Police bomb-disposal teams need a remote-controlled robot with an arm and gripper, so that nobody walks up to a suspect package. A police service buys it for its regional teams. They bring it in a van, drive it through ordinary doorways and up stairs, look into vehicles and over walls, and lift or drag away what they find. Operators wear gloves and work in rain, dust and mud. Drive, arm and cameras must work by radio, and by cable where radio is jammed or forbidden.

The robot must fire the teams' own electrically fired tools. No single fault may cause a shot, and whoever walks up to the tool must be able to make it safe and keep it so. Batteries are changed in the field and charged from the teams' 24 V chargers.

The maker is a small builder of special vehicles. It has machining, sheet-metal, welding, printing and assembly shops, and regular suppliers of castings, forgings, mouldings, extrusions, gears, heat treatment, coatings, hydraulics and electronics.

| Need | Target or limit |
|---|---|
| Yearly volume | 12 |
| Mass, ready to run | 400 kg at most |
| Doorway it drives through | 850 mm clear |
| Length over the running gear | 1.5 m at most |
| Load in the gripper, full reach, straight ahead | 30 kg |
| Heaviest slung lift, close in, straight ahead | 250 kg |
| Reach ahead of the running gear | 1.5 m or more |
| Reach above the ground | 3.2 m or more |
| Objects gripped | up to 250 mm across |
| Speed on the flat | 2.5 km/h or more |
| Stairs and ramps | up to 30° |
| Cable link | 100 m or more |
| Running time in mixed use | 3 h |
| Protection | IP65 |

---

**Two loads that size the arm**

The long lift is 30 kg at full stretch. The heavy lift is 250 kg slung close in. I set the heavy lift at 0.9 m from the slewing axis, which is 0.975 m from a shoulder pin 75 mm behind that axis. It asks 250 × 9.81 × 0.975 = 2.4 kN·m. With the arm's own weight I design the shoulder for 3 kN·m.

**Running gear that doesn't hang up on a stair**

Four wheels over the same length would leave about 0.5 m between the tyres. A stair edge would enter that gap and lift the belly. Tracks close the gap, but one thrown track stops the robot beside the bomb. I take six wheels, joined on each side by chains that run inside the hull.

Each hub carries a narrow 330 mm stair wheel with a wide 410 mm tyre bolted outside it. For stairs the wide tyres come off. A 224 mm idler fills each gap between the stair wheels.

One 1 kW motor a side turns at 3,000 rpm through 29:1 and a 12 to 32 tooth chain. That gives 39 rpm, or 3.0 km/h on the wide tyres. The rated 220 N·m a side gives 2 × 220 / 0.205 = 2.1 kN of thrust. A 30° ramp asks 350 × 9.81 × 0.5 = 1.7 kN.

If robot and slung load rest on the front pair, each wheel carries 600 × 9.81 / 2 = 2.9 kN. It acts 89 mm outside the outer bearing, so the 35 mm axle sees about 62 MPa. The axles are 42CrMo4 and each runs in two 32007 taper roller bearings.

**Four folding links, worked by oil**

Two long links would reach as far, but then the gripper's place and pitch fix the arm's pose. A third link leaves a choice, such as passing over a wall and down behind it. I use links of 810, 500 and 550 mm and a wrist, each box nesting in the one before with 1.46 mm a side. From shoulder pin to jaw tips that is 2,680 mm.

Electric joints would need a 3 kN·m reducer at the shoulder and more reducers out along the arm. The shoulder cylinder weighs 6 kg, and all four cylinders together about 15 kg. They work at 160 bar.

I estimate links, wrist and gripper at 70 kg. With the arm level and straight and 30 kg in the jaws, the joints compare as follows:

- Shoulder, 50 mm bore: needs 1,680 N·m, has 6,100.
- Elbow, 40 mm bore: needs 970, has 1,270.
- Second elbow, 40 mm bore: needs 620, has 1,010.
- Wrist, 32 mm bore: needs 310, has 650.

For the heavy lift the upper arm stands at 60° and the forearm hangs, 14° outward. The shoulder's lever is then 127 mm, which gives 4.0 kN·m against about 2.8. The elbow, folded 40°, gives 2.1 kN·m against 1.6, and the second elbow 1.2 against 0.3.

The three links are welded from laser-cut S355, mostly 3 mm, and the wrist from stainless steel. Twelve robots a year don't justify casting patterns, and flat plates let me put lugs and diaphragms where the cylinders push. In the upper arm the worst section I find passes through the shoulder cylinder's eye, where the floor is notched and the webs are holed. Without counting the lugs, 3 kN·m gives 54 MPa there, and the 3.3 kN·m of a bulky load held further out gives 59.

Hardened pins are locked in each link's root tube and turn in bronze bushes. Each pin therefore turns with its link and can carry the joint sensor's magnet.

**Slewing without twisting hoses**

A four-point ball ring carries the turret, 682 mm behind the front axle. Hoses run straight through would limit the slew and wear. I hang a rotary union with a slip ring in the ring's bore. The five valves sit in the turret, so only two oil lines cross the joint.

A 200 W motor drives through 320:1 and an 18 to 68 tooth gear pair, giving 15° a second and 400 N·m. At full stretch, loaded, on a 10° side slope the arm asks about 1,610 × sin 10° = 280 N·m. On a 30° ramp that becomes about 800, so there the arm must be folded in before it slews.

**Gripper and roll**

Jaws that slide in parallel would need long guides that fill with mud, so the jaws swing on pins. A 40/20 cylinder pulls a crosshead with 15 kN to close them. With the jaws shut, each jaw's pair of links pulls 7.5 kN at 39 mm from its pivot, or 1.1 kN at the tips, 265 mm out. A pilot check valve holds the grip if pressure is lost.

At a friction of 0.5 the tips would hold 2 × 0.5 × 1.1 = 1.1 kN, but the heavy lift weighs 2.45 kN. So the yoke behind the jaws ends in two sling eyes, 14 mm thick with 13 mm holes for 1 t shackles, and the sling's legs pass the shut jaws. With the whole load on one eye, the worst section, through the yoke's screws, sees 2,450 × 0.063 = 154 N·m, or about 85 MPa. Four M8 set screws, 5 mm deep in the cylinder's spigot, pass the load to the roll shaft at 2,450 / (4 × 8 × 5) = 15 MPa. The pair of eyes is to be marked for 250 kg.

The roll motor gives 60 N·m. A 30 kg object held 150 mm off centre asks 44. The jaw hoses cross this joint in free loops, which limits it to 370° but saves a second rotary union.

**Hull and supply**

The hull is folded and welded 5052 aluminium with 6.35 mm sides. These also take the heat of the travel drives. Two 12 V, 80 Ah batteries lie at the front, where they can be changed through the bonnet without disturbing anything aft. As counterweight they would do more in the tail, but motors and hydraulic pack fill it.

The 4 L/min pump at 160 bar delivers 1.07 kW of oil power from a 1.3 kW pack. Heavy power units stay bolted in the hull. Small electronics sit on a shelf above the batteries, which lifts out once four screws, two plugs and the radio leads are undone.

**Lines, cameras and the firing circuit**

Hoses and cables run up the arm in two clamped bundles, one either side of the cylinders, with a bow at each joint for the slack. All eight cameras are network cameras. A reel pays out 150 m of optical fibre through a trumpet-shaped eye at the antenna's tip, above the wheels.

A shot needs the key, the main controller and the turret's firing switch. Until key and main controller agree, a relay cuts off and shorts the socket. Whoever walks up to the tool takes the key along.

**Assembly and service**

Hull, turret and links are welded first. The bores for the link bushes are finished in line after welding. Axle units are built on the bench and bolted through the hull's sides. Ring, turret and slew drive are built on the deck, which is then lowered on. Links are pinned from the shoulder outward, and batteries and shelf go in last. The valve block's hose bolts are reached through two turret hatches, and those of the cylinders in the links through plugged holes. The shoulder cylinder goes in with its hoses already on. The pack's filter and drain are reached through a belly hatch.

**Check against the brief**

- Volume, 12: met with laser cutting, folding, machining, welding and bought units.
- Mass: met by estimate, about 350 kg; to be weighed.
- Doorway: met, 769 mm over the tyre knobs.
- Length: met, 1,315 mm over the tyres.
- 30 kg at full reach: met at every joint. Load and arm overturn with about 96 kg·m about the front axle. The other 280 kg, some 0.5 m behind it, rights with 140. To be tested.
- 250 kg slung: the shoulder and elbow can lift it, but the target is missed for a bulky load on the ground. At 0.9 m its centre is only 13 mm ahead of the tyres, so it must be thin or hang above them. The jaws' friction alone won't hold it, so it hangs from the yoke's two sling eyes, which are to be proof-loaded. Bulky loads must be lifted further out, with the upper arm at 45°, the middle arm level and the forearm 8° outward, where the shoulder needs 3.3 kN·m and has 4.9, the elbow 1.6 and 2.1. The load's centre is then 0.15 m ahead of the tyres, so it may be 0.3 m deep. The shut jaws end 1,015 + 573 − 545 − 820 = 223 mm above the ground there, so a taller load needs a higher pose, whose torques are still to be worked out. Load and arm overturn with 93 kg·m against 140, or 66%, and the controller stops at 75%; to be tested. Deeper loads stay a miss: at 0.21 m the moment is 109 kg·m, or 78%, so they must be dragged. At a friction of 0.5 that takes 1.2 kN, by sling, of the 2.1 kN thrust; tyre grip is to be tested. Lifting them needs ballast in the tail, to be sized once the buyer has said how deep they get.
- Reach ahead: met, 1.72 m beyond the tyres.
- Reach up: met, 3.69 m.
- Grip: opening met, 286 mm at the narrowest place across the tips' flat lands. At 250 mm each jaw slants about 29° outward, which can squeeze a smooth object out: it takes a friction of tan 29° = 0.55 to stay, so there the hold is missed. The tips need clip-on swivelling pads, at most (286 − 250) / 2 = 18 mm thick. With the jaws fully open, at 33.5°, every 10 mm that a pad reaches back costs 10 × tan 33.5° = 6.6 mm of that. The pads' length, pivot and clip are still to be worked out, and the hold is to be tested with them.
- Speed: met, 3.0 km/h by gearing on the wide tyres, which are on for the flat. The stair wheels alone give 2.4 km/h.
- Ramps and stairs: thrust met at 30°; grip, balance and stair climbing to be tested. The kit must hold thirty M10 × 20 screws for driving without the wide tyres, five a wheel. They pass the stair wheel's 4 mm disc and fill the hub's 16 mm of thread, for which the 90 mm ones are too long.
- Cable: met, 150 m.
- Radio: fitted, but not shown to suffice. Eight cameras at 4 Mbit/s ask 32 Mbit/s; the radio must be specified for that and its range tested.
- Running time: to be tested. The batteries hold 24 × 80 = 1.9 kWh, at most 640 W over three hours, so constant full-power driving won't last that long. Emptied in three hours, lead-acid gives about three quarters of its usual 20-hour rating, or 480 W. What mixed use draws is still to be added up.
- IP65: to be tested. The hull is gasketed; the turret drains, and relies on sealed units and a gasketed board cover.
- Firing safety: three separate conditions by design; fault tests to be done. Both controllers are the same board, so a fault common to them has yet to be ruled out, if need be by a different firing switch.
- Battery change: possible in the field through the bonnet, but slow, as the electronics shelf and the battery clamps must come out first.
- Gloves: not shown. A battery change means M4 and M6 screws and M8 nuts, and stairs mean changing thirty M10 screws. Both are to be tried in gloves, with quick fasteners wherever that fails.
- 24 V charging: provided, through a socket on the rear cover.

Weak spots remain. At full reach to the side about 10 kg would tip the robot, so the controller limits moves by tipping moment. A level gripper comes no lower than 450 mm, which keeps it from reaching under a car. A wrist that bends up more than 15° would bring it lower; I have yet to ask the buyer if that is needed. There is no suspension.

Not yet in the model that follows:

- Tip pads, which hold up its release.
- The M10 × 20 screws for the stair wheels.
- The 250 kg marking of the sling eyes.

design.py (build123d, millimetres) builds the pieces and their assembly, and ends with product, the parts list, where each made piece names the folder of its shop programs. Its other words: bodies: what moves as one, the first standing still; joins: how the copies of a body hold; joints: a tree, each at 0 in the pose drawn; loops: pins that close a linkage; couples: gears, screws, belts and cables; rolls: how it runs on the floor; cables: drawn only; order: each copy with the way it comes from, and how far; show: about six seconds of the product at work; along: threaded on before the wire is fixed; yearly: how many are made in a year; spec: the ratings, loads, sizes and flows of such a product; drives: what moves each axis; tools: tool points with their payload. Part 1 of 6:

FILE: design.py
"""Six-wheeled bomb-disposal robot with a hydraulic four-section arm and a spreader gripper."""

import math
from collections import defaultdict, namedtuple
from functools import cache

from build123d import *


# Stock sheet and plate
T2, T3, T5, T6, T8, T10, T13, T16, T19 = 2.28, 3.04, 4.76, 6.35, 7.94, 9.53, 12.7, 15.88, 19.05
GASKET, GASKET_GAP, GASKET_SPACER, GASKET_GRIP = 3, 2, 9, 0.4  # soft closed-cell foam, 20 kPa when squeezed by a third down to spacer rings
PITCH = {3: 0.5, 4: 0.7, 5: 0.8, 6: 1, 8: 1.25, 10: 1.5, 12: 1.75, 16: 2}  # ISO metric coarse
CLEAR = {3: 3.4, 4: 4.5, 5: 5.5, 6: 6.6, 8: 9, 10: 11, 12: 13.5}  # ISO 273 medium
THROUGH = 500
LEAD = -0.5  # the lead-in chamfer of shafts and bores, as a corner of an outline
RUN, SLIP, PRESS, CUT_PLAY = 0.05, 0.04, 0.02, 0.2  # on diameter: a running, a sliding and a press fit, and a pin in a laser-cut hole

# Hull
HULL_HALF, NOSE_Y, TAIL_Y, FLOOR_Z, DECK_Z = 185, -605, 620, 100, 460
INNER = HULL_HALF - T6
NOSE_TOP, BROW_Y, BROW_Z = 340, -85, 455
HULL_BEND = 10
KEEL = [(NOSE_Y, 152), (-535, FLOOR_Z), (570, FLOOR_Z), (TAIL_Y, 150)]  # the chin stays inside the stair tyres' circle
EAR = [(590, DECK_Z), (565, 510, 25), (415, 510, 40), (370, DECK_Z)]
BONNET_SLOPE = math.degrees(math.atan2(BROW_Z - NOSE_TOP, BROW_Y - NOSE_Y))
BONNET_LENGTH = math.hypot(BROW_Z - NOSE_TOP, BROW_Y - NOSE_Y)
BONNET_RAIL, BONNET_RIB, BONNET_PLAY = 25, 20, 0.5
BONNET_RIB_ALONG = BONNET_LENGTH - BONNET_RAIL - 8
DECK_FRONT = BROW_Y + T13 * math.sin(math.radians(BONNET_SLOPE))  # the bonnet rail butts on the deck frame here
NOSE_SCREWS = [(x, 307) for x in (-143, -48, 48, 143)]
LATCH_ALONG, LATCH_BELOW, LATCH_PLATE, LATCH_SCREWS = 415, 38, (80, 26), [(-30, 0), (30, 0)]
LATCH_PILOT = 7  # the dog point of an M10 screw
WINDOW_W, WINDOW_H, WINDOW_Z, NOSE_BOX_DEPTH = 214, 108, 222, 64
GRILLE_X, GRILLE_Z, GRILLE_HOLE, GRILLE_RINGS = 144, 238, 6.5, [(12, 6), (24, 12)]
NOSE_LAMPS, NOSE_CAMERA, NOSE_LASERS = [(-84, 251), (84, 251)], (0, 220), (-94, 205)
DECK_UNDER = DECK_Z - T13
FRAME_HALF, FRAME_Y = 159, (-58, 596)
DECK_SCREWS = [(s * 168, y) for s in (-1, 1) for y in (-40, 95, 235, 375, 485, 595)] + [(-120, -70), (120, -70)]
HATCH_HALF, HATCH_Y, HATCH_RIM = 135, (430, 590), 17  # the rear hatch
COVER_SCREWS = [(x, y) for x in (-143, -40, 40, 143) for y in (HATCH_Y[0] - 9, HATCH_Y[1] + 9)]
COVER_TOP = DECK_Z + GASKET_GAP + T5
BELLY_HATCH, BELLY_HATCH_Y = (136, 150), 272  # under the pack's filter, relief valve, ports and drain
BELLY_SCREWS = [(a * (BELLY_HATCH[0] / 2 + 9), b * (BELLY_HATCH[1] / 2 + 9)) for a in (-1, 0, 1) for b in (-1, 0, 1) if a or b]
RAIL_X, RAIL_W, RAIL_Y = 100, 30, (-520, 415)
RAIL_TOP = FLOOR_Z + T6 + T13
BULKHEAD_Y, BULKHEAD_TOP, CHAIN_WAY = 36, DECK_UNDER - 2, 275
LOOM_X, LOOM_Z, LOOM_WINDOW, LOOM_LINING = 160, 384, (24, 84), 2  # a loom runs aft along each side, through a lined window in the bulkhead
LOOM_CLAMP, LOOM_CLAMPS_Y = (20, 80), (85, 275)

# Running gear; along an axle, sizes count from the middle of the hull
CHAIN_PITCH, CHAIN_WIDTH, TOOTH_WIDTH, ROLLER = 15.875, 19, 9, 10.16  # ISO 606 10B-1
AXLE_PITCH = 28.5 * CHAIN_PITCH  # a whole number of links in each chain between two axles
TYRE_R, TYRE_MID, TYRE_W, KNOB_HEIGHT, KNOB_PITCHES = 205, 320, 126, 8, 22
STAIR_R, STAIR_MID, STAIR_W, STAIR_BLOCKS = 165, 230, 50, 32
BEAD_R, RIM_R, RIM_DISC = 114, 126, 4  # 9 inch rim
WHEEL_CIRCLE, WHEEL_BOLTS = 100, 5  # wheel face: 5 x 100
AXLES_Y = (-AXLE_PITCH, 0, AXLE_PITCH)
AXLE_D, AXLE_BEARING_D, AXLE_BEARING_W, AXLE_COLLAR_D = 35, 62, 18, 45  # 32007 taper roller bearing
BEARINGS_AT, SEAL_AT, HOUSING_ENDS = (180, 222), 242, (177, 250)
HOUSING_PILOT, HOUSING_D, HOUSING_FLANGE, HOUSING_CIRCLE, HOUSING_SCREWS = 72, 76, (162, 14), 142, 6  # the wide flange spreads a wheel's moment over the hull's side
HOUSING_HOLES_START = 30
SPROCKET_LENGTH, CHAIN_IN, CHAIN_OUT = 24, 122, 146
SPROCKET_FLATS, SPROCKET_SEAT_D, SPROCKET_SEAT_END = 28.575, 32, CHAIN_OUT + SPROCKET_LENGTH + 1  # for sprockets with a 1 1/8 inch hexagon bore
AXLE_FLATS = SPROCKET_FLATS - 0.12  # the axle's milled hexagon
SPLINE = (6, 21, 25, 5)  # ISO 14 on the motor's shaft: count, core, outside and width
MOTOR_TEETH, AXLE_TEETH, LARGE_TEETH = 12, 19, 32
SPROCKET_TIP = {MOTOR_TEETH: 33.5, AXLE_TEETH: 53.5, LARGE_TEETH: 87}
CHAIN_BACK = 2.5
HUB_AT, HUB_FLANGE, HUB_END, HUB_D, HUB_SPIGOT = 252, 16, 293, 124, 70
SPACER_END, SPACER_SPIGOT = 338, 80
KEYS = {20: (6, 6, 3.5), 25: (8, 7, 4), 35: (10, 8, 5)}  # DIN 6885: width, height, depth in the shaft
HUB_KEY = (272, 36)  # middle and length
END_WASHER_D, END_THREAD = 44, 27
IDLER_Y, IDLER_Z, IDLER_R, IDLER_DISC_R, IDLER_HOLES = AXLE_PITCH / 2, 160, 112, 100, (62, 44, 6)
IDLER_PIN_D, IDLER_BEARING_D, IDLER_BEARING_W = 20, 42, 12  # 6004
IDLER_FACE = HULL_HALF + T6 + IDLER_BEARING_W
SLIPPER_LENGTH, SLIPPER_W, SLIPPER_BACK, SLIPPER_SOLE, SLIPPER_PIN = 125, 51, 16, 25, 16  # from its pivot
SLIPPER_Z = TYRE_R + SPROCKET_TIP[AXLE_TEETH] + CHAIN_BACK + SLIPPER_SOLE
TENSION_REACH, TENSION_X, TENSION_SCREW, TENSION_LUG_Z = 93, CHAIN_IN + SLIPPER_W / 2, 80, 312
SLIPPER_SCREWS = [(TENSION_REACH - 16, 0), (TENSION_REACH + 23, 0)]
TENSION_PLUGS = [(s * TENSION_X, IDLER_Y + TENSION_REACH) for s in (-1, 1)]  # a key reaches the rear screws through the deck
GEARBOX, GEARBOX_X, GEARBOX_Z, GEARBOX_HOLES = 110, 61, 322.5, 80  # its height takes up a chain of 42 links
GEARBOX_LIFT = 10  # it slides up in slots, which takes up one pitch of its chain
GEARBOX_Y = TAIL_Y - T6 - T13 - GEARBOX / 2
MOTOR_SCREWS = [(s * GEARBOX_X + a * GEARBOX_HOLES / 2, GEARBOX_Z + b * GEARBOX_HOLES / 2) for s in (-1, 1) for a in (-1, 1) for b in (-1, 1)]

# Supply and electronics
BATTERY, BATTERIES_Y = (168, 260, 211), (-383, -109)
BATTERY_PLAY, BATTERY_PAD = 2, (25, 18, 3)  # a side, for the moulded case; soft pads take it up
TRAY_HALF, TRAY_SCREWS_Y, TIE_DOWN_Y = BATTERY[1] / 2 + BATTERY_PLAY + T2, (-80, 80), -22  # from the middle of a battery
BATTERY_Z = RAIL_TOP + T2
CLAMP_DROP, TIE_ROD = 30, 215
BATTERY_POSTS, POST_D, POST_H, POST_LUG = [(-55, -105), (-55, 105)], 18, 6, 8  # flat M6 terminals
MAIN_D, FEEDER_D, CHARGING_D = 11, 8, 6  # single cores of 35, 16 and 6 mm2, for 125 deg C
MAIN_FUSE, MAIN_FUSE_BAR, MAIN_FUSE_WAYS, MAIN_FUSE_LUG = (24, 54, 28), 3, {"main": -28, "charging": -54}, 16  # it is bolted on the plus terminal
MINUS_X = -12  # the minus cable runs aft in clips on the battery clamps
GAS_OUTLET, GAS_VENT_AT, GAS_VENT_TAIL = (BATTERY[0] / 2, -100, BATTERY[2] - 10), (45, -572), 26
PACK_Y, PACK_Z, PACK_FEET_Y, PACK_PAD = 240, 197, (140, 385), 6
PACK_PORT = (78, -30, -40)  # the mouth of the elbow on either side of the pump block
PUMP_STUDS_Y, PHASE_PITCH, PHASES_Y = (-68, -46), 24, 435  # the terminals of the pump's motor and of the travel motors
SHELF_Z, SHELF_Y, SHELF_HALF, LEDGE_X = 358, (-303, -80), 172, 144
SHELF_SCREWS = [(s * 154, y) for s in (-1, 1) for y in (-280, -125)]
BOARD, BOARD_T, STANDOFF = (160, 100), 1.6, 10
BOARD_SCREWS = [(x, y) for x in (-75, 0, 75) for y in (-45, 45)]
BOARD_AT = (0, -136)
PLUG_Y, PLUG_HEIGHT = 42, 10  # the board's keyed plugs, JST VH and XH
SUPPLY_PLUG, STOP_PLUG, CONVERTER_PLUG, SENSOR_PLUGS = (-72, 20), (-72, -14), (46, PLUG_Y), [(72, 18), (72, -8)]
TOOL_PLUG, ARMING_PLUG = (72, -27), (48, -PLUG_Y)
VALVE_PLUGS, BUS_PLUGS = [(x, -PLUG_Y) for x in (-56, -36, -16, 16, 36)], [(x, PLUG_Y) for x in (-62, -46, -30, -14, 10, 26)]
Unit = namedtuple("Unit", "size at plugs studs", defaults=[{}])  # a boxed unit, with the keyed plugs of its leads and the covered studs of its heavy cables
UNIT_PLUG, UNIT_STUD = (8, 6), (14, 10)
# The shelf carries only what takes 15 A or less, and lifts out for a change of batteries
MIDDLE_ROW, FRONT_ROW = -223, -281
RADIO = Unit((96, 70, 24), (0, MIDDLE_ROW), {"nose camera": (-36, 0), "tether": (-18, 0), "turret": (0, 0), "mast camera": (18, 0), "antenna": (36, 0),
                                             "12 V": (-27, 24), "CAN": (-9, 24), "right speaker": (9, -22), "left speaker": (27, -22)})
CONVERTER = Unit((46, 66, 22), (-73, MIDDLE_ROW), {"24 V": (13, 20), "24 V on": (-13, 20), "board": (0, 6), "radio": (13, -8), "turret": (0, -20)})
SLEW_DRIVE = Unit((46, 66, 26), (73, MIDDLE_ROW), {"CAN": (-14, 25), "encoder": (-4, 15), "brake": (-14, 5), "motor": (-4, -5), "24 V": (-4, -25), "CAN on": (-16, -17)})
REEL_DRIVE = Unit((56, 40, 16), (50, FRONT_ROW), {"CAN": (-18, 8), "motor": (0, 0), "24 V": (18, -8)})
INCLINOMETER = Unit((50, 40, 18), (-50, FRONT_ROW), {"CAN": (12, 8), "CAN on": (-12, 8)})
SHELF_UNITS = {"Slew drive": SLEW_DRIVE, "Reel drive": REEL_DRIVE, "Converter": CONVERTER, "Radio": RADIO, "Inclinometer": INCLINOMETER}
HARNESS, HARNESS_AT, HARNESS_INSERT = (66, 98, 22), (131, -185), (34, 78)  # two 40-pole plugs part the shelf from the hull; inserts of size 16B
HARNESS_STRIP, HARNESS_SEAT, HARNESS_PLUG, HARNESS_SCREWS, HARNESS_PITCH = -24, (10, 0, 16), (44, 98, 28), [(0, -44), (0, 44)], 7.5
# The heavy gear stays in the hull and is never unplugged: contactor, fuse box and pump drive on the bulkhead, a travel drive on either side next to its motor
FEEDER_COLUMNS, FUSED_ROW, RETURN_ROW = {"battery": -62, "right": -36, "pump": -12, "left": 12}, -1, -25
FUSE_BOX = Unit((160, 78, 34), (50, 405), {name: (34 + 9 * k, -13) for k, name in enumerate(("control", "reel", "slew", "roll", "valves"))},
                {f"{name} {pole}": (x, y) for name, x in FEEDER_COLUMNS.items() for pole, y in (("plus", FUSED_ROW), ("minus", RETURN_ROW))})
PUMP_DRIVE = Unit((84, 58, 34), (134, 309), {"CAN": (0, 18)}, {"minus": (-30, -10), "plus": (-10, -10), "motor minus": (10, -10), "motor plus": (30, -10)})
CONTACTOR, CONTACTOR_AT, CONTACTOR_STUDS, CONTACTOR_LUG, CONTACTOR_FOOT, CONTACTOR_SCREWS = (58, 70), (-104, 392), [(-13, 0), (13, 0)], 8, 5, [(-34, 0), (34, 0)]
TRAVEL_DRIVE, TRAVEL_DRIVE_Z, TRAVEL_DRIVE_ROWS = (130, 70, 30), 320, (8, 22)  # its terminals stand in two rows on its upper edge
PANEL_HOLE, STOP_AT, ISOLATOR_AT, SOCKET_AT, KEY_AT = 22, (0, 560), (-90, 468), (0, 475), (-42, 452)
ISOLATOR_DEPTH, ISOLATOR_STUDS = 42, [(-13, 0), (13, 0)]
FILLER_AT, VENT_AT = (50, 560), (-40, 500)
MAST_AT, MAST_D, MAST_WALL, MAST_TOP, MAST_FOOT_D, MAST_CIRCLE = (-88, 548), 38.1, 3, 960, 80, 62
MAST_CAMERA_Y, ANTENNA_AT, ANTENNA_TOP = 105, (122, 579), 1018
ANTENNA_STUD, ANTENNA_TIP = 18, 7
EYE_BORE, EYE_BEND, EYE_FOOT = 8, 8, 6  # the tether's eye: no line through it bends tighter than the fibre's 7.5 mm
EYE_OFFSET = EYE_BORE / 2 + EYE_BEND
REEL_X, REEL_Y, REEL_Z, REEL_R, REEL_W, REEL_BORE, REEL_BAR = 110, 500, 545, 70, 64, 12, 76
REEL_SPAN, TETHER_AT = REEL_W + 1, (40, 446)
REEL_BARREL, REEL_FLANGE, REEL_FLAT, REEL_PILOT, REEL_UNIT_SCREWS = 60, 4, 4.5, 20, [(0, -30), (0, 30)]
REEL_SCREWS = [(REEL_X + s * 14, REEL_Y + y) for s in (-1, 1) for y in (-12, 12)]

# Slewing unit
TURRET_Y = 230
RING_D, RING_RACE, RING_BORE, RING_H, RING_CIRCLES, RING_BOLTS = 290, 210, 135, 40, (160, 260), 12
FOOT_D, FOOT_BORE, GEAR_BORE, RING_SPIGOT, DECK_HOLE = 200, 124, 126, 4, 212
RING_DOWEL, RING_DOWEL_ANGLE, RING_DOWEL_SLOT = (8, 24), 45, 10  # two of them locate the outer ring on the deck: in a hole near the pinion, and in a radial slot opposite
MODULE, GEAR_TEETH, PINION_TEETH, BACKLASH, PINION_BORE, PINION_HUB = 3, 68, 18, 0.15, 25, (42, 18)
PINION_Y = TURRET_Y - MODULE * (GEAR_TEETH + PINION_TEETH) / 2
GEAR_Z = DECK_UNDER - RING_H - T19
PINION_Z = GEAR_Z - 1
POST_LENGTH, POSTS, SLEW_BOX, SLEW_HOLES = 79, [(-55, 62), (55, 62), (-132, 122), (132, 122)], 84, 62
POST_SPIGOT, SLEW_PILOT = (12, 3), 40  # spigots and a pilot hold the pinion at its centre distance
SLEW_PLATE_Z = DECK_UNDER - POST_LENGTH - T8
UNION_D, UNION_LENGTH, UNION_SHAFT, UNION_FLANGE, UNION_CIRCLE = 72, 175, 40, 20, 100  # the rotary union hangs under the turret's base
UNION_PORTS, UNION_OUTLET, UNION_INLET_Z, UNION_ARM = [(-48, -8), (48, -8)], (0, -40), 345, 60

# Turret; y counts from the slewing axis
TURRET_HALF, BASE_Z = 115, DECK_UNDER + T19
BASE_TOP, SKIRT_Z, WAIST_Z, WAIST_FRONT = BASE_Z + T13, 525, 790, -52
SHOULDER_Y, SHOULDER_Z = 75, 1015
NOTCH_W, NOTCH_Z = 66, 684
TURRET_ANCHOR = (10, 510)
SWITCH, SWITCH_Z, SWITCH_SCREWS = (126, 30, 32), 500, [(x, 0) for x in (-55, 0, 55)]  # the cameras' network switch, behind the three screws in the skirt
HOSE_D, HOSE_THREAD, NIPPLE_OUT, HOSE_END = 8, 12, 15, (36, 34)  # DN4 hose with 6L swivel ends, ISO 8434-1; an elbow's reach and height
BANJO_D, BANJO_W, BANJO_REACH, BANJO_HEAD = 17, 14, 30, (15, 6)  # a hose's ring end with its two bonded seals, and its hollow socket screw
SIDE_HATCH, SIDE_HATCH_AT, SIDE_HATCH_RIM = (100, 212), (50, 124), 15  # the valve bank passes it, and all the bank's banjo bolts face it
SIDE_HATCH_SCREWS = [(a * (SIDE_HATCH[0] / 2 + 7), b * (SIDE_HATCH[1] / 2 + 7)) for a in (-1, 1) for b in (-1, 0, 1)]
MICROPHONE_AT, MICROPHONE_R, MICROPHONE_OUT = (40, -60), 44, 66
SIDE_CAMERA, SIDE_CAMERA_X, SIDE_CAMERA_Y, SIDE_BRACKET_Z = (46, 90, 38), 136, 30, 806
SIDE_BRACKET_HOLES = [(-11, 28), (11, 28)]
HOOD, HOOD_ALONG, HOOD_SCREWS, HOOD_LENS = (70, 84, 42), 58, [(s * 27, y) for s in (-1, 1) for y in (-31, 15)], 26
MANIFOLD, MANIFOLD_Z, VALVE_BOARD_Z, VALVE_PITCH, VALVES = (70, 202, 29), 648, 635, 36, 5
VALVE, VALVE_GRIP, SOLENOID, VALVE_PLUG = (48, 35, 35), 27, (33, 49), (63, 12, -5)
# The valves' mounting face: ISO 4401-02-01-0-05 (NG4, CETOP 02), counted from its middle and seen on the manifold
VALVE_PORTS, VALVE_PORT_D = {"P": (0, -9), "A": (-7.7, 0), "T": (0, 9), "B": (7.7, 0)}, 4
VALVE_SCREWS, VALVE_PIN, VALVE_PIN_HOLE = [(-12, -11.25), (12, -12), (12, 12), (-12, 11.25)], (14.5, -6.5), (3.4, 4)
GALLERY_X, GALLERY_Z, GALLERY_SLANT, WORK_PORT_DEPTH = 8, 9.5, 10, 9.5
PORT_THREAD, PORT_DEPTH, FEED_BORE = 10, 9, 5  # M10 x 1 oil ports
PLUG_THREAD, PLUG_PITCH, PLUG_DEPTH = 12, 1.5, 11  # the galleries are the core holes of their plugs
MANIFOLD_SCREWS, MANIFOLD_POST = [(a * 25, b * (MANIFOLD[1] / 2 - 6)) for a in (-1, 1) for b in (-1, 1)], (9.525, VALVE[2] + 2)
FEED_ROW, VALVE_ROWS = 13 - MANIFOLD[1] / 2, [(k - (VALVES - 1) / 2) * VALVE_PITCH for k in range(VALVES)]
VALVE_ORDER, BANJO_RISE = ("shoulder", "elbow", "jaws", "wrist", "second elbow"), 60  # from the bottom up; the angle at which their hoses leave
BOARD_COVER, BOARD_COVER_Z, BOARD_COVER_LIP = (118, 232, 44), 651, 20
BOARD_COVER_SCREWS = [(a * 45, b * (BOARD_COVER[1] / 2 + 12)) for a in (-1, 1) for b in (-1, 1)]
BACK_WAYS, BACK_WAY_D, DRAIN_X = [(-44, 752), (44, 752)], 22, 85

# Arm. In a link, x runs from its root pin to the next, y is up and z across; the pins lie BACK under its top.
BACK, NEST_GAP, THRUST, BOSS_PROUD = 22, 1.46, 1.15, 4.2
Link = namedtuple("Link", "length width depth pin eye eye_pin lug_gap floor")
UPPER = Link(810, 130, 135, 35, (185, -60), 25, 33, (40, 630))
MIDDLE = Link(500, 121, 113, 30, (88, -64), 20, 27, (135, 330))  # fully folded, its floor clears the elbow's cylinder
FORE = Link(550, 112, 98, 25, (64, -53), 20, 27, (115, 400))
WRIST = Link(170, 103, 86, 25, (64, -53), 16, 27, (120, 170))
SHOULDER_RISE, ELBOW_FOLD, SECOND_FOLD, WRIST_FOLD, ROLL_ANGLE = 50, 11, 20, 32, -36
RISE_RANGE, ELBOW_RANGE, FOLD_RANGE, ROLL_HALF_RANGE = (-10, 90), (0, 110), (-15, 115), 185
BUSH_D = {35: 41, 30: 36, 25: 30}  # the seats of the flanged bronze bushes
BOSS_WALL, TUBE_WALL, LOBE = 7, 9, 6
SET_SCREW_ANGLE, DIMPLE = 130, 3
GREASE_Z, GREASE_GROOVE = 34, (4, 1.2)
ENCODER_HOLES, ENCODER_FOOT, ENCODER_H, ENCODER_COVER_SCREWS = [(-42, -9), (-42, 9)], 16, 24, [(-24, 0), (10, 0)]
MAGNET, MAGNET_SPIGOT, MAGNET_HEAD = (6, 3), (8, 4), (14, 7)  # a brass holder keeps the magnet 4 mm clear of the steel pin
LEAD_COVERS, BUFFER_X = {"Shoulder": 190, "Elbow": 250}, -140  # how far each cover reaches back from its pin
# How deep a diaphragm straddles the lugs; (y, z) and size of the hole in which the bundle of lines is clamped; (y, z) of the lined hole for the hose of the link's own cylinder
Diaphragm = namedtuple("Diaphragm", "slot bundle hole hose")
LINE_HOLE, BUNDLE_HOLE, LINE_LINING = 22, 28, 2  # a banjo passes either
DIAPHRAGMS = {UPPER: Diaphragm(-86, (2, 43), BUNDLE_HOLE, (-28, 38)), MIDDLE: Diaphragm(-60, (-60, 39), BUNDLE_HOLE, (-4, 35)),
              FORE: Diaphragm(-56, (-62, 36), LINE_HOLE, (-9, 35)), WRIST: Diaphragm(-52, (-32, 34), LINE_HOLE, None)}
LINE_BRACKET_Z, LINE_BRACKET_X, LINE_BRACKET_HOLES = 797, 32, {BUNDLE_HOLE: (49, 40), LINE_HOLE: (49, 10)}  # the same two holes in the turret's waist
KEY_HOLE = 22  # in each web, on the axis of the cylinder's banjo bolt
WEB_SCREWS = {UPPER: [(185, -23), (240, -113), (633, -107)], MIDDLE: [(188, -65), (202, -57), (315, -100)], FORE: [(170, -82)]}  # they blank the tapped holes for accessories
TOP_RIB = (70, 420, 22)  # on the middle arm: from, to and height
LEAD_HOLE, CHEEK_LEAD, TURRET_LEAD = 12, (-150, 3), 110  # where an encoder's lead goes in, from its joint; an M8 plug passes
TOOL_SOCKET_AT, TOOL_SOCKET_D = (314, -44), 16
CIRCLIPS = {25: (23.9, 30, 1.2), 20: (19, 24.2, 1.2)}  # DIN 471: groove, outside, thickness
CLIPS = {16: (12, 23, 1.3), 12: (10, 20.4, 1.2), **CIRCLIPS}  # DIN 6799 on the small pins
SHIM, SHIMS = 1, {16: 22, 20: 28, 25: 35}  # DIN 988 under each clip, picked from 0.2 to 2 thick to suit the parts
PIN_FLAT, KEEPER_PLAY, KEEPER_SCREWS = 0.5, 0.3, [(-11, 7), (11, 7)]
Ram = namedtuple("Ram", "bore rod outside pin tang cap piston gland tang_w eye_w")  # a cylinder
SHOULDER_RAM = Ram(50, 28, 60, 25, 36, 14, 30, 33, 32, 32)
ELBOW_RAM = Ram(40, 22, 50, 20, 28, 14, 36, 44, 32, 26)
SECOND_RAM = Ram(40, 22, 50, 20, 28, 12, 32, 44, 26, 26)
WRIST_RAM = Ram(32, 18, 40, 16, 24, 12, 30, 44, 26, 26)
ELBOW_ANCHOR, SECOND_ANCHOR, WRIST_ANCHOR = (-436, -60), (-377, -35), (-375, -35)  # from the joint that the cylinder works, which leaves it about 150 to 170 mm over its stroke
OIL_BAR, PUMP_LITRES = 160, 4  # the relief valve's setting, and the flow in a minute
TURRET_INNER = UPPER.width / 2 + NEST_GAP
SIDE_SLOPE = math.degrees(math.atan2(TURRET_HALF - TURRET_INNER - T6, WAIST_Z - SKIRT_Z))
FRONT_SLOPE = math.degrees(math.atan2(TURRET_HALF + WAIST_FRONT, WAIST_Z - SKIRT_Z))

# Side carrier on the forearm
CARRIER_Z, CARRIER_W, CARRIER_X, CARRIER_STUDS = 70, 50, (110, 560), [(275, -66), (405, -66)]
SIGHT_AT, SIGHT, LASER_AT, LASER_CLAMP, LASER_D = (535, 118), (60, 36, 32), (490, 88), (30, 24, 28), 12
SIGHT_SCREWS, LASER_SCREWS = [(523, 110), (547, 110)], [(481, 88), (499, 88)]
ZOOM_AT, ARM_LAMP_AT, ZOOM_PLATE_SCREWS = (140, 142), (62, 142), [(125, 84), (155, 84)]
SIGHT_LEAD, SIGHT_LEAD_CLIPS = CARRIER_Z + 16, (140, 420)  # where it lies on the carrier

# Roll unit; along its axis, sizes count from the wrist pin
ROLL_Y, ROLL_BOX, ROLL_WALL, ROLL_BOX_R = -32, 107.95, T5, 3
ROLL_BOX_FROM, FACE_FROM, FACE_SPIGOT, ROLL_FACE = WRIST.length + T10, 357, 3, 370
ROLL_WINDOW, ROLL_WINDOW_X, ROLL_SLOT, ROLL_SLOT_AT = (66, 44), 308, (12, 76), (-41, 230)
TIES = [(a * 42, b * 42) for a in (-1, 1) for b in (-1, 1)]
ROLL_SHAFT_D, ROLL_BEARING_D, ROLL_BEARING_W, ROLL_SEAL = 45, 75, 16, (55, 68, 8)  # 7009 pair
CARTRIDGE_D, CARTRIDGE_FROM, CARTRIDGE_FLOOR, CARTRIDGE_CIRCLE = 96, 303, 7, 86
ROLL_MOTOR_D, ROLL_MOTOR_CIRCLE, ROLL_MOTOR_PILOT, ROLL_MOTOR_SHAFT, ROLL_KEY = 72, 58, 45, 20, (330, 25)
ROLL_WAYS = (18, 46)  # width and reach of the flange's notches, which pass a hose end
ROLL_SEAM, ROLL_SCREWS = (230, 3.175, 0.5), [(side, y, z) for side, z in ((1, 315), (1, 343), (-1, 343)) for y in (-26, 26)]

# Gripper; x counts from the roll face, the jaws open in y and their pins lie along z
COLLAR_D, COLLAR_END, SOCKET_D, SOCKET_DEPTH, COLLAR_SCREW_X = 72, 40, 50, 28, 27
YOKE_X, YOKE = 142, (25, 146, 43)
SLING_EYE = (88, 13, 14)  # its middle, hole and thickness, for a 1 t shackle with an 11 mm pin
YOKE_SCREWS, CHEEK_SCREWS_Y = [(a * 25, b * 12) for a in (-1, 1) for b in (-1, 1)], 58
JAW_PIVOT, JAW_LENGTH, JAW_LAYERS, JAW_PIN_D, LINK_PIN_D = (185, 55), 265, 7, 16, 12
JAW_OPEN, JAW_FULL = 13, 33.5
JAW_LINK_AT, JAW_RIVETS, FILLER_FROM = (144, 25), [(200, 16.5), (222, 11.8)], 188  # on the shut jaw, from its pivot and the middle
TOOTH_PITCH, TOOTH_DEPTH, JAW_TEETH, JAW_LAND, JAW_HOLLOW = 10, 3, 8, 22, 6
JAW_T, JAW_OVERTRAVEL = 6, 2
LINK_LENGTH, CROSS_Y, CROSS_BACK, DOWEL_D, DOWEL_LENGTH = 108, 18, 32, 10, 40  # the links stay 30 degrees short of their dead centre
TIE_X, TIE_D, JAW_ROD_D, JAW_BORE = 300, 12, 20, 40
GRIP_CAMERA_AT, GRIP_LAMP_AT = (190, 2), (210, -30)


# Geometry helpers

def polar(r, angle):
    return r * math.cos(math.radians(angle)), r * math.sin(math.radians(angle))


def turned(point, angle):
    c, s = polar(1, angle)
    return point[0] * c - point[1] * s, point[0] * s + point[1] * c


def ring_of(diameter, count, start=0, about=(0, 0)):
    """The points of a bolt circle."""
    return shifted([polar(diameter / 2, start + 360 * k / count) for k in range(count)], about)


def corners_of(width, height, about=(0, 0)):
    return shifted([(a * width / 2, b * height / 2) for a in (-1, 1) for b in (-1, 1)], about)


def corner_fixings(size):
    return corners_of(size[0] - 14, size[1] - 14)


def shifted(points, by):
    return [(x + by[0], y + by[1]) for x, y in points]


def frame(origin=(0, 0, 0), x=(1, 0, 0), z=(0, 0, 1)):
    return Plane(origin, x, z).location


def on(face, points):
    """Places at points of a face, whose z points out of the metal."""
    return [face * Pos(*point) for point in points]


def outline(*corners):
    """A flat face through corners (x, y); a corner (x, y, r) is rounded, and (x, y, -c) is chamfered."""
    if sum(a[0] * b[1] - b[0] * a[1] for a, b in zip(corners, corners[1:] + corners[:1])) < 0:
        corners = corners[::-1]
    points, turns = [Vector(*corner[:2]) for corner in corners], []
    for k, (corner, at) in enumerate(zip(corners, points)):
        size = corner[2] if len(corner) > 2 else 0
        back, ahead = (points[k - 1] - at).normalized(), (points[(k + 1) % len(points)] - at).normalized()
        half = math.radians(back.get_angle(ahead)) / 2
        reach = size / math.tan(half) if size > 0 else -size
        crown = at + (back + ahead).normalized() * (size / math.sin(half) - size) if size > 0 else None
        turns.append((at + back * reach, crown, at + ahead * reach))
    edges = []
    for (start, crown, end), following in zip(turns, turns[1:] + turns[:1]):
        if crown is not None:
            edges.append(Edge.make_three_point_arc(start, crown, end))
        edges += [Edge.make_line(a, b) for a, b in [(start, end)] * (crown is None) + [(end, following[0])] if (a - b).length > 1e-6]
    return Face(Wire(edges))


def oblong(x, y, radius=0):
    """A rectangle from x[0] to x[1] and y[0] to y[1]."""
    return outline((x[0], y[0], radius), (x[1], y[0], radius), (x[1], y[1], radius), (x[0], y[1], radius))


def pad(width, height, radius=0, about=(0, 0)):
    return oblong((about[0] - width / 2, about[0] + width / 2), (about[1] - height / 2, about[1] + height / 2), radius)


def hexagon(flats):
    return outline(*ring_of(flats / math.cos(math.pi / 6), 6))


def half_section(*corners):
    """The section of a round piece about z, through corners (radius, z)."""
    return Plane.XZ * outline(*corners)


def sleeve(bore, outside, start, end, edge=0):
    return half_section((bore / 2, start, edge), (outside / 2, start, edge), (outside / 2, end, edge), (bore / 2, end, edge))


def rod(diameter, start, end, edge=0):
    return half_section((0, start), (diameter / 2, start, edge), (diameter / 2, end, edge), (0, end))


def strip(path, thickness, radius):
    """The section of a bent sheet: it lies to the left of the path, with that inside radius."""
    points = [Vector(*point) for point in path]
    ways = [(b - a).normalized() for a, b in zip(points, points[1:])]
    near, far = [], []
    for at, before, after in zip(points, ways[:1] + ways, ways + ways[-1:]):
        left = Vector(-(before + after).Y, (before + after).X).normalized()
        other, turn = at + left * (thickness / left.dot(Vector(-after.Y, after.X))), before.cross(after).Z
        radii = (0, 0) if abs(turn) < 1e-9 else (radius + thickness, radius) if turn > 0 else (radius, radius + thickness)
        near.append((at.X, at.Y, radii[0]))
        far.append((other.X, other.Y, radii[1]))
    return outline(*near, *far[::-1])


def spur_wheel(teeth):
    """Involute teeth of 20 degrees with the root that a hob leaves, one of them centred on +x."""
    pitch, pressure, dedendum = MODULE * teeth / 2, math.radians(20), 1.25 * MODULE
    base, root, tip = pitch * math.cos(pressure), pitch - dedendum, pitch + MODULE
    thickness, involute = math.pi * MODULE / 2 - BACKLASH, lambda angle: math.tan(angle) - angle
    low = math.hypot(base, pitch * math.sin(pressure) - dedendum / math.sin(pressure))
    flank = [(r, thickness / 2 / pitch + involute(pressure) - involute(math.acos(base / r))) for r in (low + (tip - low) * k / 4 for k in range(5))]
    runs = [math.sqrt(low**2 - root**2) * k / 3 for k in range(3)]
    fillet = [(math.hypot(root, run), (thickness / 2 + dedendum * math.tan(pressure) + run) / pitch - math.atan(run / root)) for run in runs] + flank[:1]
    edges, step = [], 360 / teeth
    for mid in (step * k for k in range(teeth)):
        at = lambda r, half, side: Vector(*polar(r, mid + side * math.degrees(half)))
        edges += [Edge.make_spline([at(*point, side) for point in curve]) for side in (-1, 1) for curve in (fillet, flank)]
        edges += [Edge.make_three_point_arc(at(*flank[-1], -1), polar(tip, mid), at(*flank[-1], 1)),
                  Edge.make_three_point_arc(at(*fillet[0], 1), polar(root, mid + step / 2), polar(root, mid + step - math.degrees(fillet[0][1])))]
    return Face(Wire(edges))


# Features, used inside a BuildPart

def holes(diameter, points):
    """Holes right through, along z."""
    with Locations(*points):
        Hole(diameter / 2, THROUGH)


def sink(section, places):
    """Takes a round tool of that section out of the piece at each place."""
    with Locations(*places):
        add(Solid.revolve(section, 360, Axis.Z), mode=Mode.SUBTRACT)


def bores(diameter, depth, places):
    sink(rod(diameter, -depth, 0), places)


def drill_point(diameter):
    return diameter / 2 / math.tan(math.radians(59))


def tapped(size, depth, places, pitch=None):
    """Blind threads, drilled two pitches deeper."""
    pitch = pitch or PITCH[size]
    core, floor = round(size - pitch + 0.01, 1), depth + 2 * pitch
    sink(half_section((0, 0), (size / 2, 0), (size / 2, -depth), (core / 2, -depth), (core / 2, -floor), (0, -floor - drill_point(core))), places)


def countersunk(size, depth, places):
    """For ISO 10642 heads."""
    head, hole = 1.12 * size, CLEAR[size] / 2
    sink(half_section((0, 0), (head, 0), (hole, hole - head), (hole, -depth), (0, -depth)), places)


def keyway(bore, start, end):
    """The keyway of a hub, toward +x."""
    width, height, depth = KEYS[bore]
    extrude(Pos(0, 0, start) * oblong((0, bore / 2 + height - depth + 0.3), (-width / 2, width / 2)), end - start, mode=Mode.SUBTRACT)


def key_seat(shaft, middle, length):
    """The round-ended seat of a key in a shaft about z, toward +x."""
    width, height, depth = KEYS[shaft]
    extrude(Plane.YZ.offset(shaft / 2 - depth) * pad(width - PRESS, length, (width - PRESS) / 2, (0, middle)), height, mode=Mode.SUBTRACT)


def channel(width, height, depth, lip=0):
    """T2 sheet folded to open toward +z; with a lip, its walls turn outward. A plate welded on each end brings it to that width."""
    wall = [(height / 2, 0), (height / 2, depth - T2), (height / 2 + lip, depth - T2)] if lip else [(height / 2, 0), (height / 2, depth)]
    extrude(Plane.YZ * strip([(-y, z) for y, z in wall[::-1]] + wall, T2, T2), width / 2 - T2, both=True)


def channel_end(height, depth, lip=0):
    brim = [(height / 2, depth - T2, T2), (height / 2 + lip, depth - T2)] if lip else []
    half = [(height / 2, 0, 2 * T2), *brim, (height / 2 + lip, depth)]
    extrude(outline(*half, *[(-y, *rest) for y, *rest in half[::-1]]), T2)


def motor_slots(face, depth):
    for x, z in MOTOR_SCREWS:
        extrude(face * pad(CLEAR[8], CLEAR[8] + GEARBOX_LIFT, CLEAR[8] / 2, (x, z + GEARBOX_LIFT / 2)), -depth, mode=Mode.SUBTRACT)


UNDER = Rot(180, 0, 0)  # the underside of a piece that stands on z = 0


def top(z):
    return Pos(0, 0, z)


# Hull

ON_SLOPE = Pos(0, NOSE_Y, NOSE_TOP) * Rot(BONNET_SLOPE, 0, 0)  # the sloping top edges of the hull
NOSE = frame((0, NOSE_Y, 0), z=(0, -1, 0))
TAIL = frame((0, TAIL_Y, 0), x=(-1, 0, 0), z=(0, 1, 0))
LATCH = shifted([turned((LATCH_ALONG, -LATCH_BELOW), BONNET_SLOPE)], (NOSE_Y, NOSE_TOP))[0]
SLIPPER_BOLTS = [(s * IDLER_Y, SLIPPER_Z) for s in (-1, 1)]
NOSE_BOX_SIZE = (WINDOW_W + 2 * T2, WINDOW_H + 2 * T2, NOSE_BOX_DEPTH)
BELLY = Pos(0, BELLY_HATCH_Y, FLOOR_Z) * UNDER
RING_DOWELS = ring_of(RING_CIRCLES[1], 2, RING_DOWEL_ANGLE)


@cache
def make_hull_side():
    with BuildPart() as part:
        extrude(outline((NOSE_Y, NOSE_TOP), *[(*corner, HULL_BEND + T6) for corner in KEEL], (TAIL_Y, DECK_Z), *EAR,
                        (DECK_FRONT, DECK_Z), (DECK_FRONT, BROW_Z), (BROW_Y, BROW_Z)), T6)
        holes(HOUSING_PILOT, [(y, TYRE_R) for y in AXLES_Y])
        holes(CLEAR[8], [hole for y in AXLES_Y for hole in ring_of(HOUSING_CIRCLE, HOUSING_SCREWS, HOUSING_HOLES_START, (y, TYRE_R))])
        holes(CLEAR[12], [(-IDLER_Y, IDLER_Z), (IDLER_Y, IDLER_Z)])
        holes(CLEAR[10], SLIPPER_BOLTS + [LATCH])
        holes(5, shifted([turned(screw, BONNET_SLOPE) for screw in LATCH_SCREWS], LATCH))
        holes(CLEAR[4], shifted(corner_fixings(TRAVEL_DRIVE), (PHASES_Y, TRAVEL_DRIVE_Z)))
    return part.part


@cache
def make_hull_belly():
    """Nose, floor and tail, folded from one plate."""
    with BuildPart() as part:
        extrude(Plane.YZ * strip([(NOSE_Y, NOSE_TOP), *KEEL, (TAIL_Y, DECK_Z)], T6, HULL_BEND), INNER, both=True)
        extrude(NOSE * pad(WINDOW_W, WINDOW_H, 4, (0, WINDOW_Z)), -T6, mode=Mode.SUBTRACT)
        bores(CLEAR[6], T6, on(NOSE, NOSE_SCREWS))
        grille = [(0, 0)] + [hole for radius, count in GRILLE_RINGS for hole in ring_of(2 * radius, count)]
        bores(GRILLE_HOLE, T6, on(NOSE, shifted(grille, (-GRILLE_X, GRILLE_Z)) + shifted(grille, (GRILLE_X, GRILLE_Z))))
        motor_slots(TAIL, T6)
        extrude(BELLY * pad(*BELLY_HATCH, 12), -T6, mode=Mode.SUBTRACT)
        bores(5, T6, on(BELLY, BELLY_SCREWS))
    return part.part


def belly_hatch_outline():
    return pad(BELLY_HATCH[0] + 2 * HATCH_RIM, BELLY_HATCH[1] + 2 * HATCH_RIM, 8)


@cache
def make_belly_hatch():
    with BuildPart() as part:
        extrude(belly_hatch_outline(), T3)
        holes(CLEAR[5], BELLY_SCREWS)
    return part.part


@cache
def make_belly_gasket():
    with BuildPart() as part:
        extrude(belly_hatch_outline(), GASKET)
        extrude(pad(*BELLY_HATCH, 12), GASKET, mode=Mode.SUBTRACT)
        holes(GASKET_SPACER - GASKET_GRIP, BELLY_SCREWS)
    return part.part


def nose_fixings(at):
    """Two screws, one above the other, and the lead between them."""
    return shifted([(0, -14), (0, 14)], at)


@cache
def make_nose_box():
    """The recess behind the nose window."""
    with BuildPart() as part:
        channel(*NOSE_BOX_SIZE)
        units = shifted([*NOSE_LAMPS, NOSE_CAMERA, NOSE_LASERS], (0, -WINDOW_Z))
        holes(CLEAR[4], [hole for at in units for hole in nose_fixings(at)])
        holes(8, units)
        bores(12 + 0.4, T2, [frame((GAS_VENT_AT[0], WINDOW_H / 2 + T2, NOSE_Y + T6 + NOSE_BOX_DEPTH - GAS_VENT_AT[1]), z=(0, 1, 0))])
    return part.part


@cache
def make_nose_box_end():
    with BuildPart() as part:
        channel_end(*NOSE_BOX_SIZE[1:])
    return part.part


@cache
def make_deck_frame():
    with BuildPart() as part:
        extrude(oblong((-INNER, INNER), (DECK_FRONT, TAIL_Y - T6)), T13)
        extrude(oblong((-FRAME_HALF, FRAME_HALF), FRAME_Y, 8), T13, mode=Mode.SUBTRACT)
        holes(8, DECK_SCREWS)
    return part.part


@cache
def make_bonnet_rail():
    with BuildPart() as part:
        extrude(oblong((-INNER, INNER), (-BONNET_RAIL, 0)), T13)
    return part.part


@cache
def make_floor_rail():
    with BuildPart() as part:
        extrude(oblong((-RAIL_W / 2, RAIL_W / 2), RAIL_Y, 3), T13)
        holes(8, [(0, at + y) for at in BATTERIES_Y for y in (*TRAY_SCREWS_Y, TIE_DOWN_Y)] + [(0, y) for y in PACK_FEET_Y])
    return part.part


@cache
def make_bulkhead():
    stem, floor = RAIL_X - RAIL_W / 2 - 8, FLOOR_Z + T6
    half = [(stem, floor), (stem, CHAIN_WAY, 15), (INNER, CHAIN_WAY), (INNER, BULKHEAD_TOP - T13), (FRAME_HALF - 2, BULKHEAD_TOP - T13, 3), (FRAME_HALF - 2, BULKHEAD_TOP, 3)]
    with BuildPart() as part:
        extrude(outline(*half, *[(-x, *rest) for x, *rest in half[::-1]]), T6)
        holes(100, [(0, PACK_Z)])
        for s in (-1, 1):
            extrude(pad(*LOOM_WINDOW, 6, (s * LOOM_X, LOOM_Z)), T6, mode=Mode.SUBTRACT)
        holes(4, shifted(CONTACTOR_SCREWS, CONTACTOR_AT) + [hole for unit in (FUSE_BOX, PUMP_DRIVE) for hole in shifted(corner_fixings(unit.size), unit.at)])
    return part.part


@cache
def make_motor_plate():
    with BuildPart() as part:
        extrude(oblong((-INNER, INNER), (-GEARBOX / 2 - 2, GEARBOX / 2 + GEARBOX_LIFT)), T13)
        motor_slots(Pos(0, -GEARBOX_Z, T13), T13)
    return part.part


@cache
def make_motor_clamp():
    """It moves with the gearbox's screws and covers their slots."""
    with BuildPart() as part:
        extrude(pad(GEARBOX, GEARBOX + GEARBOX_LIFT, 8), T5)
        holes(CLEAR[8], corners_of(GEARBOX_HOLES, GEARBOX_HOLES))
    return part.part


@cache
def make_tension_lug():
    wall = INNER - TENSION_X
    with BuildPart() as part:
        extrude(outline((-15, -14, 12), (wall, -36), (wall, 36), (-15, 14, 12)), T13)
        holes(12, [(0, 0)])
    return part.part


@cache
def make_shelf_ledge():
    with BuildPart() as part:
        extrude(oblong((LEDGE_X, INNER), SHELF_Y), T10)
        holes(6, [screw for screw in SHELF_SCREWS if screw[0] > 0])
    return part.part


@cache
def make_deck():
    with BuildPart() as part:
        extrude(oblong((-INNER + 0.5, INNER - 0.5), (DECK_FRONT, TAIL_Y - T6 - 0.5), 3), T13)
        extrude(oblong((-HATCH_HALF, HATCH_HALF), HATCH_Y, 6), T13, mode=Mode.SUBTRACT)
        holes(DECK_HOLE, [(0, TURRET_Y)])
        holes(CLEAR[10], ring_of(RING_CIRCLES[1], RING_BOLTS, 0, (0, TURRET_Y)))
        holes(5, COVER_SCREWS)
        holes(10, TENSION_PLUGS)
        holes(RING_DOWEL[0], shifted(RING_DOWELS, (0, TURRET_Y)))
        holes(POST_SPIGOT[0], POSTS)
        countersunk(8, T13, on(top(T13), DECK_SCREWS + POSTS))
    return part.part


def cover_outline():
    return oblong((-HATCH_HALF - HATCH_RIM, HATCH_HALF + HATCH_RIM), (HATCH_Y[0] - HATCH_RIM, HATCH_Y[1] + HATCH_RIM), 8)


@cache
def make_rear_cover():
    with BuildPart() as part:
        extrude(cover_outline(), T5)
        holes(CLEAR[5], COVER_SCREWS)
        holes(PANEL_HOLE + 0.4, [STOP_AT, ISOLATOR_AT, SOCKET_AT, KEY_AT, FILLER_AT])
        holes(BACK_WAY_D, [MAST_AT])
        holes(CLEAR[6], ring_of(MAST_CIRCLE, 4, 45, MAST_AT))
        holes(CLEAR[5], REEL_SCREWS)
        holes(10 + 0.4, [ANTENNA_AT])
        holes(12 + 0.4, [VENT_AT])
        holes(12, [TETHER_AT])
    return part.part


@cache
def make_rear_gasket():
    with BuildPart() as part:
        extrude(cover_outline(), GASKET)
        extrude(oblong((-HATCH_HALF, HATCH_HALF), HATCH_Y, 6), GASKET, mode=Mode.SUBTRACT)
        holes(GASKET_SPACER - GASKET_GRIP, COVER_SCREWS)
    return part.part


@cache
def make_bonnet():
    with BuildPart() as part:
        extrude(oblong((-HULL_HALF, HULL_HALF), (0, BONNET_LENGTH), 3), T3)
    return part.part


@cache
def make_bonnet_gasket():
    with BuildPart() as part:
        extrude(oblong((-HULL_HALF, HULL_HALF), (0, BONNET_LENGTH), 3), GASKET)
        extrude(oblong((-INNER, INNER), (T6 - 1, BONNET_LENGTH - T6)), GASKET, mode=Mode.SUBTRACT)
    return part.part


@cache
def make_bonnet_bar():
    """Welded under the bonnet's front edge; the nose screws go into it."""
    level = NOSE_SCREWS[0][1]
    crown = NOSE_TOP + T6 * math.tan(math.radians(BONNET_SLOPE)) + GASKET_GAP / math.cos(math.radians(BONNET_SLOPE))
    with BuildPart() as part:
        extrude(outline((-160, -12, 5), (160, -12, 5), (160, crown - level), (-160, crown - level)), T10)
        holes(6, shifted(NOSE_SCREWS, (0, -level)))
    return part.part


@cache
def make_bonnet_lug():
    """A rib along the bonnet's side, with the hole by which the thumb screw draws it down."""
    front, rear, edge, crown = 20 - LATCH_ALONG, BONNET_RIB_ALONG - LATCH_ALONG, LATCH_BELOW - BONNET_RIB, LATCH_BELOW + GASKET_GAP
    with BuildPart() as part:
        extrude(outline((-16, -14, 10), (16, -14, 10), (30, edge, 10), (rear, edge), (rear, crown), (front, crown), (front + 20, edge, 10), (-30, edge, 10)), T8)
        holes(LATCH_PILOT + CUT_PLAY, [(0, 0)])
    return part.part


@cache
def make_bonnet_rib():
    """It holds the bonnet's rear edge down on the gasket."""
    half = INNER - BONNET_PLAY - T8
    with BuildPart() as part:
        extrude(oblong((-half, half), (-BONNET_RIB, GASKET_GAP)), T8)
    return part.part


@cache
def make_latch_plate():
    with BuildPart() as part:
        extrude(pad(*LATCH_PLATE, 4), T5)
        holes(10, [(0, 0)])
        holes(CLEAR[5], LATCH_SCREWS)
    return part.part

@cache
def make_battery_tray():
    with BuildPart() as part:
        extrude(Plane.YZ * strip([(-TRAY_HALF, 30), (-TRAY_HALF, 0), (TRAY_HALF, 0), (TRAY_HALF, 30)], T2, T2), RAIL_X + RAIL_W / 2, both=True)
        holes(CLEAR[8], [(s * RAIL_X, y) for s in (-1, 1) for y in (*TRAY_SCREWS_Y, TIE_DOWN_Y)])
    return part.part


@cache
def make_battery_clamp():
    cheek, brim = BATTERY[0] / 2 + BATTERY_PLAY, RAIL_X + RAIL_W / 2
    with BuildPart() as part:
        extrude(Plane.XZ * strip([(-brim, -CLAMP_DROP), (-cheek, -CLAMP_DROP), (-cheek, 0), (cheek, 0), (cheek, -CLAMP_DROP), (brim, -CLAMP_DROP)], T3, T3), RAIL_W / 2, both=True)
        holes(CLEAR[8], [(-RAIL_X, 0), (RAIL_X, 0)])
    return part.part


@cache
def make_battery_pad():
    with BuildPart() as part:
        extrude(pad(*BATTERY_PAD[:2], 2), BATTERY_PAD[2])
    return part.part


@cache
def make_pack_pad():  # its rubber and its steel sleeve are drawn as one ring
    with BuildPart() as part:
        revolve(sleeve(CLEAR[8], RAIL_W, 0, PACK_PAD))
    return part.part


def unit_fixings(size, about=(0, 0)):
    return shifted([(0, s * (size[1] / 2 - 8)) for s in (-1, 1)], about)


HARNESS_PLACES = {s: (s * HARNESS_AT[0], HARNESS_AT[1]) for s in (-1, 1)}
SHELF_FIXINGS = [hole for size, at in [unit[:2] for unit in SHELF_UNITS.values()] + [(HARNESS, at) for at in HARNESS_PLACES.values()] for hole in unit_fixings(size, at)]


@cache
def make_electronics_shelf():
    with BuildPart() as part:
        extrude(oblong((-SHELF_HALF, SHELF_HALF), SHELF_Y, 6), T3)
        holes(CLEAR[6], SHELF_SCREWS)
        holes(CLEAR[4], SHELF_FIXINGS)
        holes(4.2, shifted(BOARD_SCREWS, BOARD_AT))
    return part.part


@cache
def make_control_board():
    """One design serves as main controller in the hull and as valve driver on the turret."""
    with BuildPart() as part:
        extrude(pad(*BOARD), BOARD_T)
        holes(3.2, BOARD_SCREWS)
    return part.part


# Running gear

@cache
def make_axle_housing():
    inside, outside = HOUSING_ENDS
    flange_d, flange = HOUSING_FLANGE
    seat, web, pilot = (AXLE_BEARING_D - PRESS) / 2, AXLE_BEARING_D / 2 - 3.5, (HOUSING_PILOT - CUT_PLAY) / 2
    with BuildPart() as part:
        revolve(half_section((seat, inside, LEAD), (pilot, inside, LEAD), (pilot, HULL_HALF), (flange_d / 2, HULL_HALF, LEAD),
                             (flange_d / 2, HULL_HALF + flange, LEAD), (HOUSING_D / 2, HULL_HALF + flange, 3), (HOUSING_D / 2, outside, LEAD),
                             (seat, outside, LEAD), (seat, BEARINGS_AT[1]), (web, BEARINGS_AT[1]),
                             (web, BEARINGS_AT[0] + AXLE_BEARING_W), (seat, BEARINGS_AT[0] + AXLE_BEARING_W)))
        holes(8, ring_of(HOUSING_CIRCLE, HOUSING_SCREWS, HOUSING_HOLES_START))
    return part.part


@cache
def make_axle():
    inside, outside, collar = CHAIN_IN + 1, HUB_END - 1, BEARINGS_AT[1] + AXLE_BEARING_W
    small, seat, hub = SPROCKET_SEAT_D / 2, (AXLE_D + 0.01) / 2, (AXLE_D - SLIP) / 2
    with BuildPart() as part:
        revolve(half_section((0, inside), (small, inside, LEAD), (small, BEARINGS_AT[0] + 1), (seat, BEARINGS_AT[0] + 1, LEAD), (seat, collar),
                             (AXLE_COLLAR_D / 2, collar, LEAD), (AXLE_COLLAR_D / 2, HUB_AT, LEAD), (hub, HUB_AT), (hub, outside, LEAD), (0, outside)))
        with BuildSketch(Plane.XY.offset(inside)):
            Circle(AXLE_D / 2)
            add(hexagon(AXLE_FLATS), mode=Mode.SUBTRACT)
        extrude(amount=SPROCKET_SEAT_END - inside, mode=Mode.SUBTRACT)
        key_seat(AXLE_D, *HUB_KEY)
        tapped(12, END_THREAD, [top(inside) * UNDER, top(outside)])
    return part.part


@cache
def make_bearing_sleeve():
    """Faced to suit at assembly: its length sets the preload of the taper roller bearings."""
    with BuildPart() as part:
        revolve(sleeve(AXLE_D + 0.5, END_WASHER_D, 0, BEARINGS_AT[1] - BEARINGS_AT[0] - AXLE_BEARING_W, LEAD))
    return part.part


@cache
def make_axle_collar():
    with BuildPart() as part:
        revolve(sleeve(SPROCKET_SEAT_D + 0.2, END_WASHER_D, 0, BEARINGS_AT[0] - CHAIN_OUT - SPROCKET_LENGTH, LEAD))
    return part.part


@cache
def make_blank_collar():
    with BuildPart() as part:
        revolve(sleeve(SPROCKET_SEAT_D + 0.2, END_WASHER_D, 0, SPROCKET_LENGTH, LEAD))
    return part.part


@cache
def make_end_washer():
    with BuildPart() as part:
        revolve(sleeve(CLEAR[12], END_WASHER_D, 0, T5))
    return part.part


@cache
def make_hub():
    spigot, face = (HUB_SPIGOT - 0.1) / 2, HUB_AT + HUB_FLANGE
    with BuildPart() as part:
        revolve(half_section((AXLE_D / 2, HUB_AT, -1), (HUB_D / 2, HUB_AT, LEAD), (HUB_D / 2, face, LEAD), (spigot, face), (spigot, HUB_END, -1), (AXLE_D / 2, HUB_END, LEAD)))
        keyway(AXLE_D, HUB_AT, HUB_END)
        holes(10, ring_of(WHEEL_CIRCLE, WHEEL_BOLTS))
    return part.part


@cache
def make_wheel_spacer():
    """Carries the wide tyre outside the stair wheel."""
    start, spigot = HUB_AT + HUB_FLANGE + RIM_DISC, (SPACER_SPIGOT - 0.2) / 2
    with BuildPart() as part:
        revolve(half_section((HUB_SPIGOT / 2, start, -1), (HUB_D / 2 - 2, start, LEAD), (HUB_D / 2 - 2, SPACER_END, LEAD), (spigot, SPACER_END),
                             (spigot, SPACER_END + 6, -1), (HUB_SPIGOT / 2, SPACER_END + 6, LEAD)))
        holes(CLEAR[10], ring_of(WHEEL_CIRCLE, WHEEL_BOLTS))
    return part.part


def rim_barrel(middle, width):
    a, b = middle - width / 2, middle + width / 2
    return half_section((BEAD_R - 4, a, 3), (RIM_R, a, 1.5), (RIM_R, a + 4, 1.5), (BEAD_R, a + 4), (BEAD_R, b - 4), (RIM_R, b - 4, 1.5), (RIM_R, b, 1.5), (BEAD_R - 4, b, 3))


def rim_disc(bore, face, edge):
    return half_section((bore / 2, face), (66, face, 10), (BEAD_R - 2, edge), (BEAD_R - 2, edge + RIM_DISC), (66, face + RIM_DISC, 10), (bore / 2, face + RIM_DISC))


@cache
def make_rim():
    with BuildPart() as part:
        revolve(rim_barrel(TYRE_MID + 2, TYRE_W - 8))
        revolve(rim_disc(SPACER_SPIGOT, SPACER_END, SPACER_END + 22))
        holes(CLEAR[10], ring_of(WHEEL_CIRCLE, WHEEL_BOLTS))
        holes(30, ring_of(172, WHEEL_BOLTS, 180))
    return part.part


@cache
def make_stair_rim():
    with BuildPart() as part:
        revolve(rim_barrel(STAIR_MID, STAIR_W - 2))
        revolve(rim_disc(HUB_SPIGOT, HUB_AT + HUB_FLANGE, STAIR_MID + 14))
        holes(CLEAR[10], ring_of(WHEEL_CIRCLE, WHEEL_BOLTS))
        holes(30, ring_of(172, WHEEL_BOLTS, 180))
    return part.part


def carcass(middle, width, bead, radius, shoulder, wall):
    """The hollow section of a tyre; bead: its two faces on the rim."""
    a, b, lip = middle - width / 2, middle + width / 2, RIM_R + 1
    return half_section((BEAD_R, bead[0]), (lip, bead[0]), (lip + 8, a), (radius, a, shoulder), (radius, b, shoulder), (lip + 8, b), (lip, bead[1]), (BEAD_R, bead[1]),
                        (BEAD_R, bead[1] - wall), (radius - wall, bead[1] - wall, shoulder - wall), (radius - wall, bead[0] + wall, shoulder - wall), (BEAD_R, bead[0] + wall))


def tread_block(corners, start, sweep):
    return Solid.revolve(half_section(*corners), sweep, Axis.Z).rotate(Axis.Z, start - sweep / 2)


@cache
def make_tyre():
    shoulder, crown = 50, TYRE_R - KNOB_HEIGHT
    flat = TYRE_W / 2 - shoulder
    rows = [(0, 0, 0)] + [(s * flat, s * lean, phase) for s in (-1, 1) for lean, phase in ((12, 0.5), (36, 0), (58, 0.5))]
    with BuildPart() as part:
        revolve(carcass(TYRE_MID, TYRE_W, (TYRE_MID - 53, TYRE_MID + 57), crown, shoulder, 9))
        knobs = []
        for offset, lean, phase in rows:
            knob = [turned(corner, lean) for corner in ((shoulder - 4, -9), (shoulder + KNOB_HEIGHT - abs(lean) / 30, -7), (shoulder + KNOB_HEIGHT - abs(lean) / 30, 7), (shoulder - 4, 9))]
            knobs += [tread_block(shifted(knob, (crown - shoulder, TYRE_MID + offset)), (k + phase) * 360 / KNOB_PITCHES, 7.5) for k in range(KNOB_PITCHES)]
        add(knobs)
    return part.part
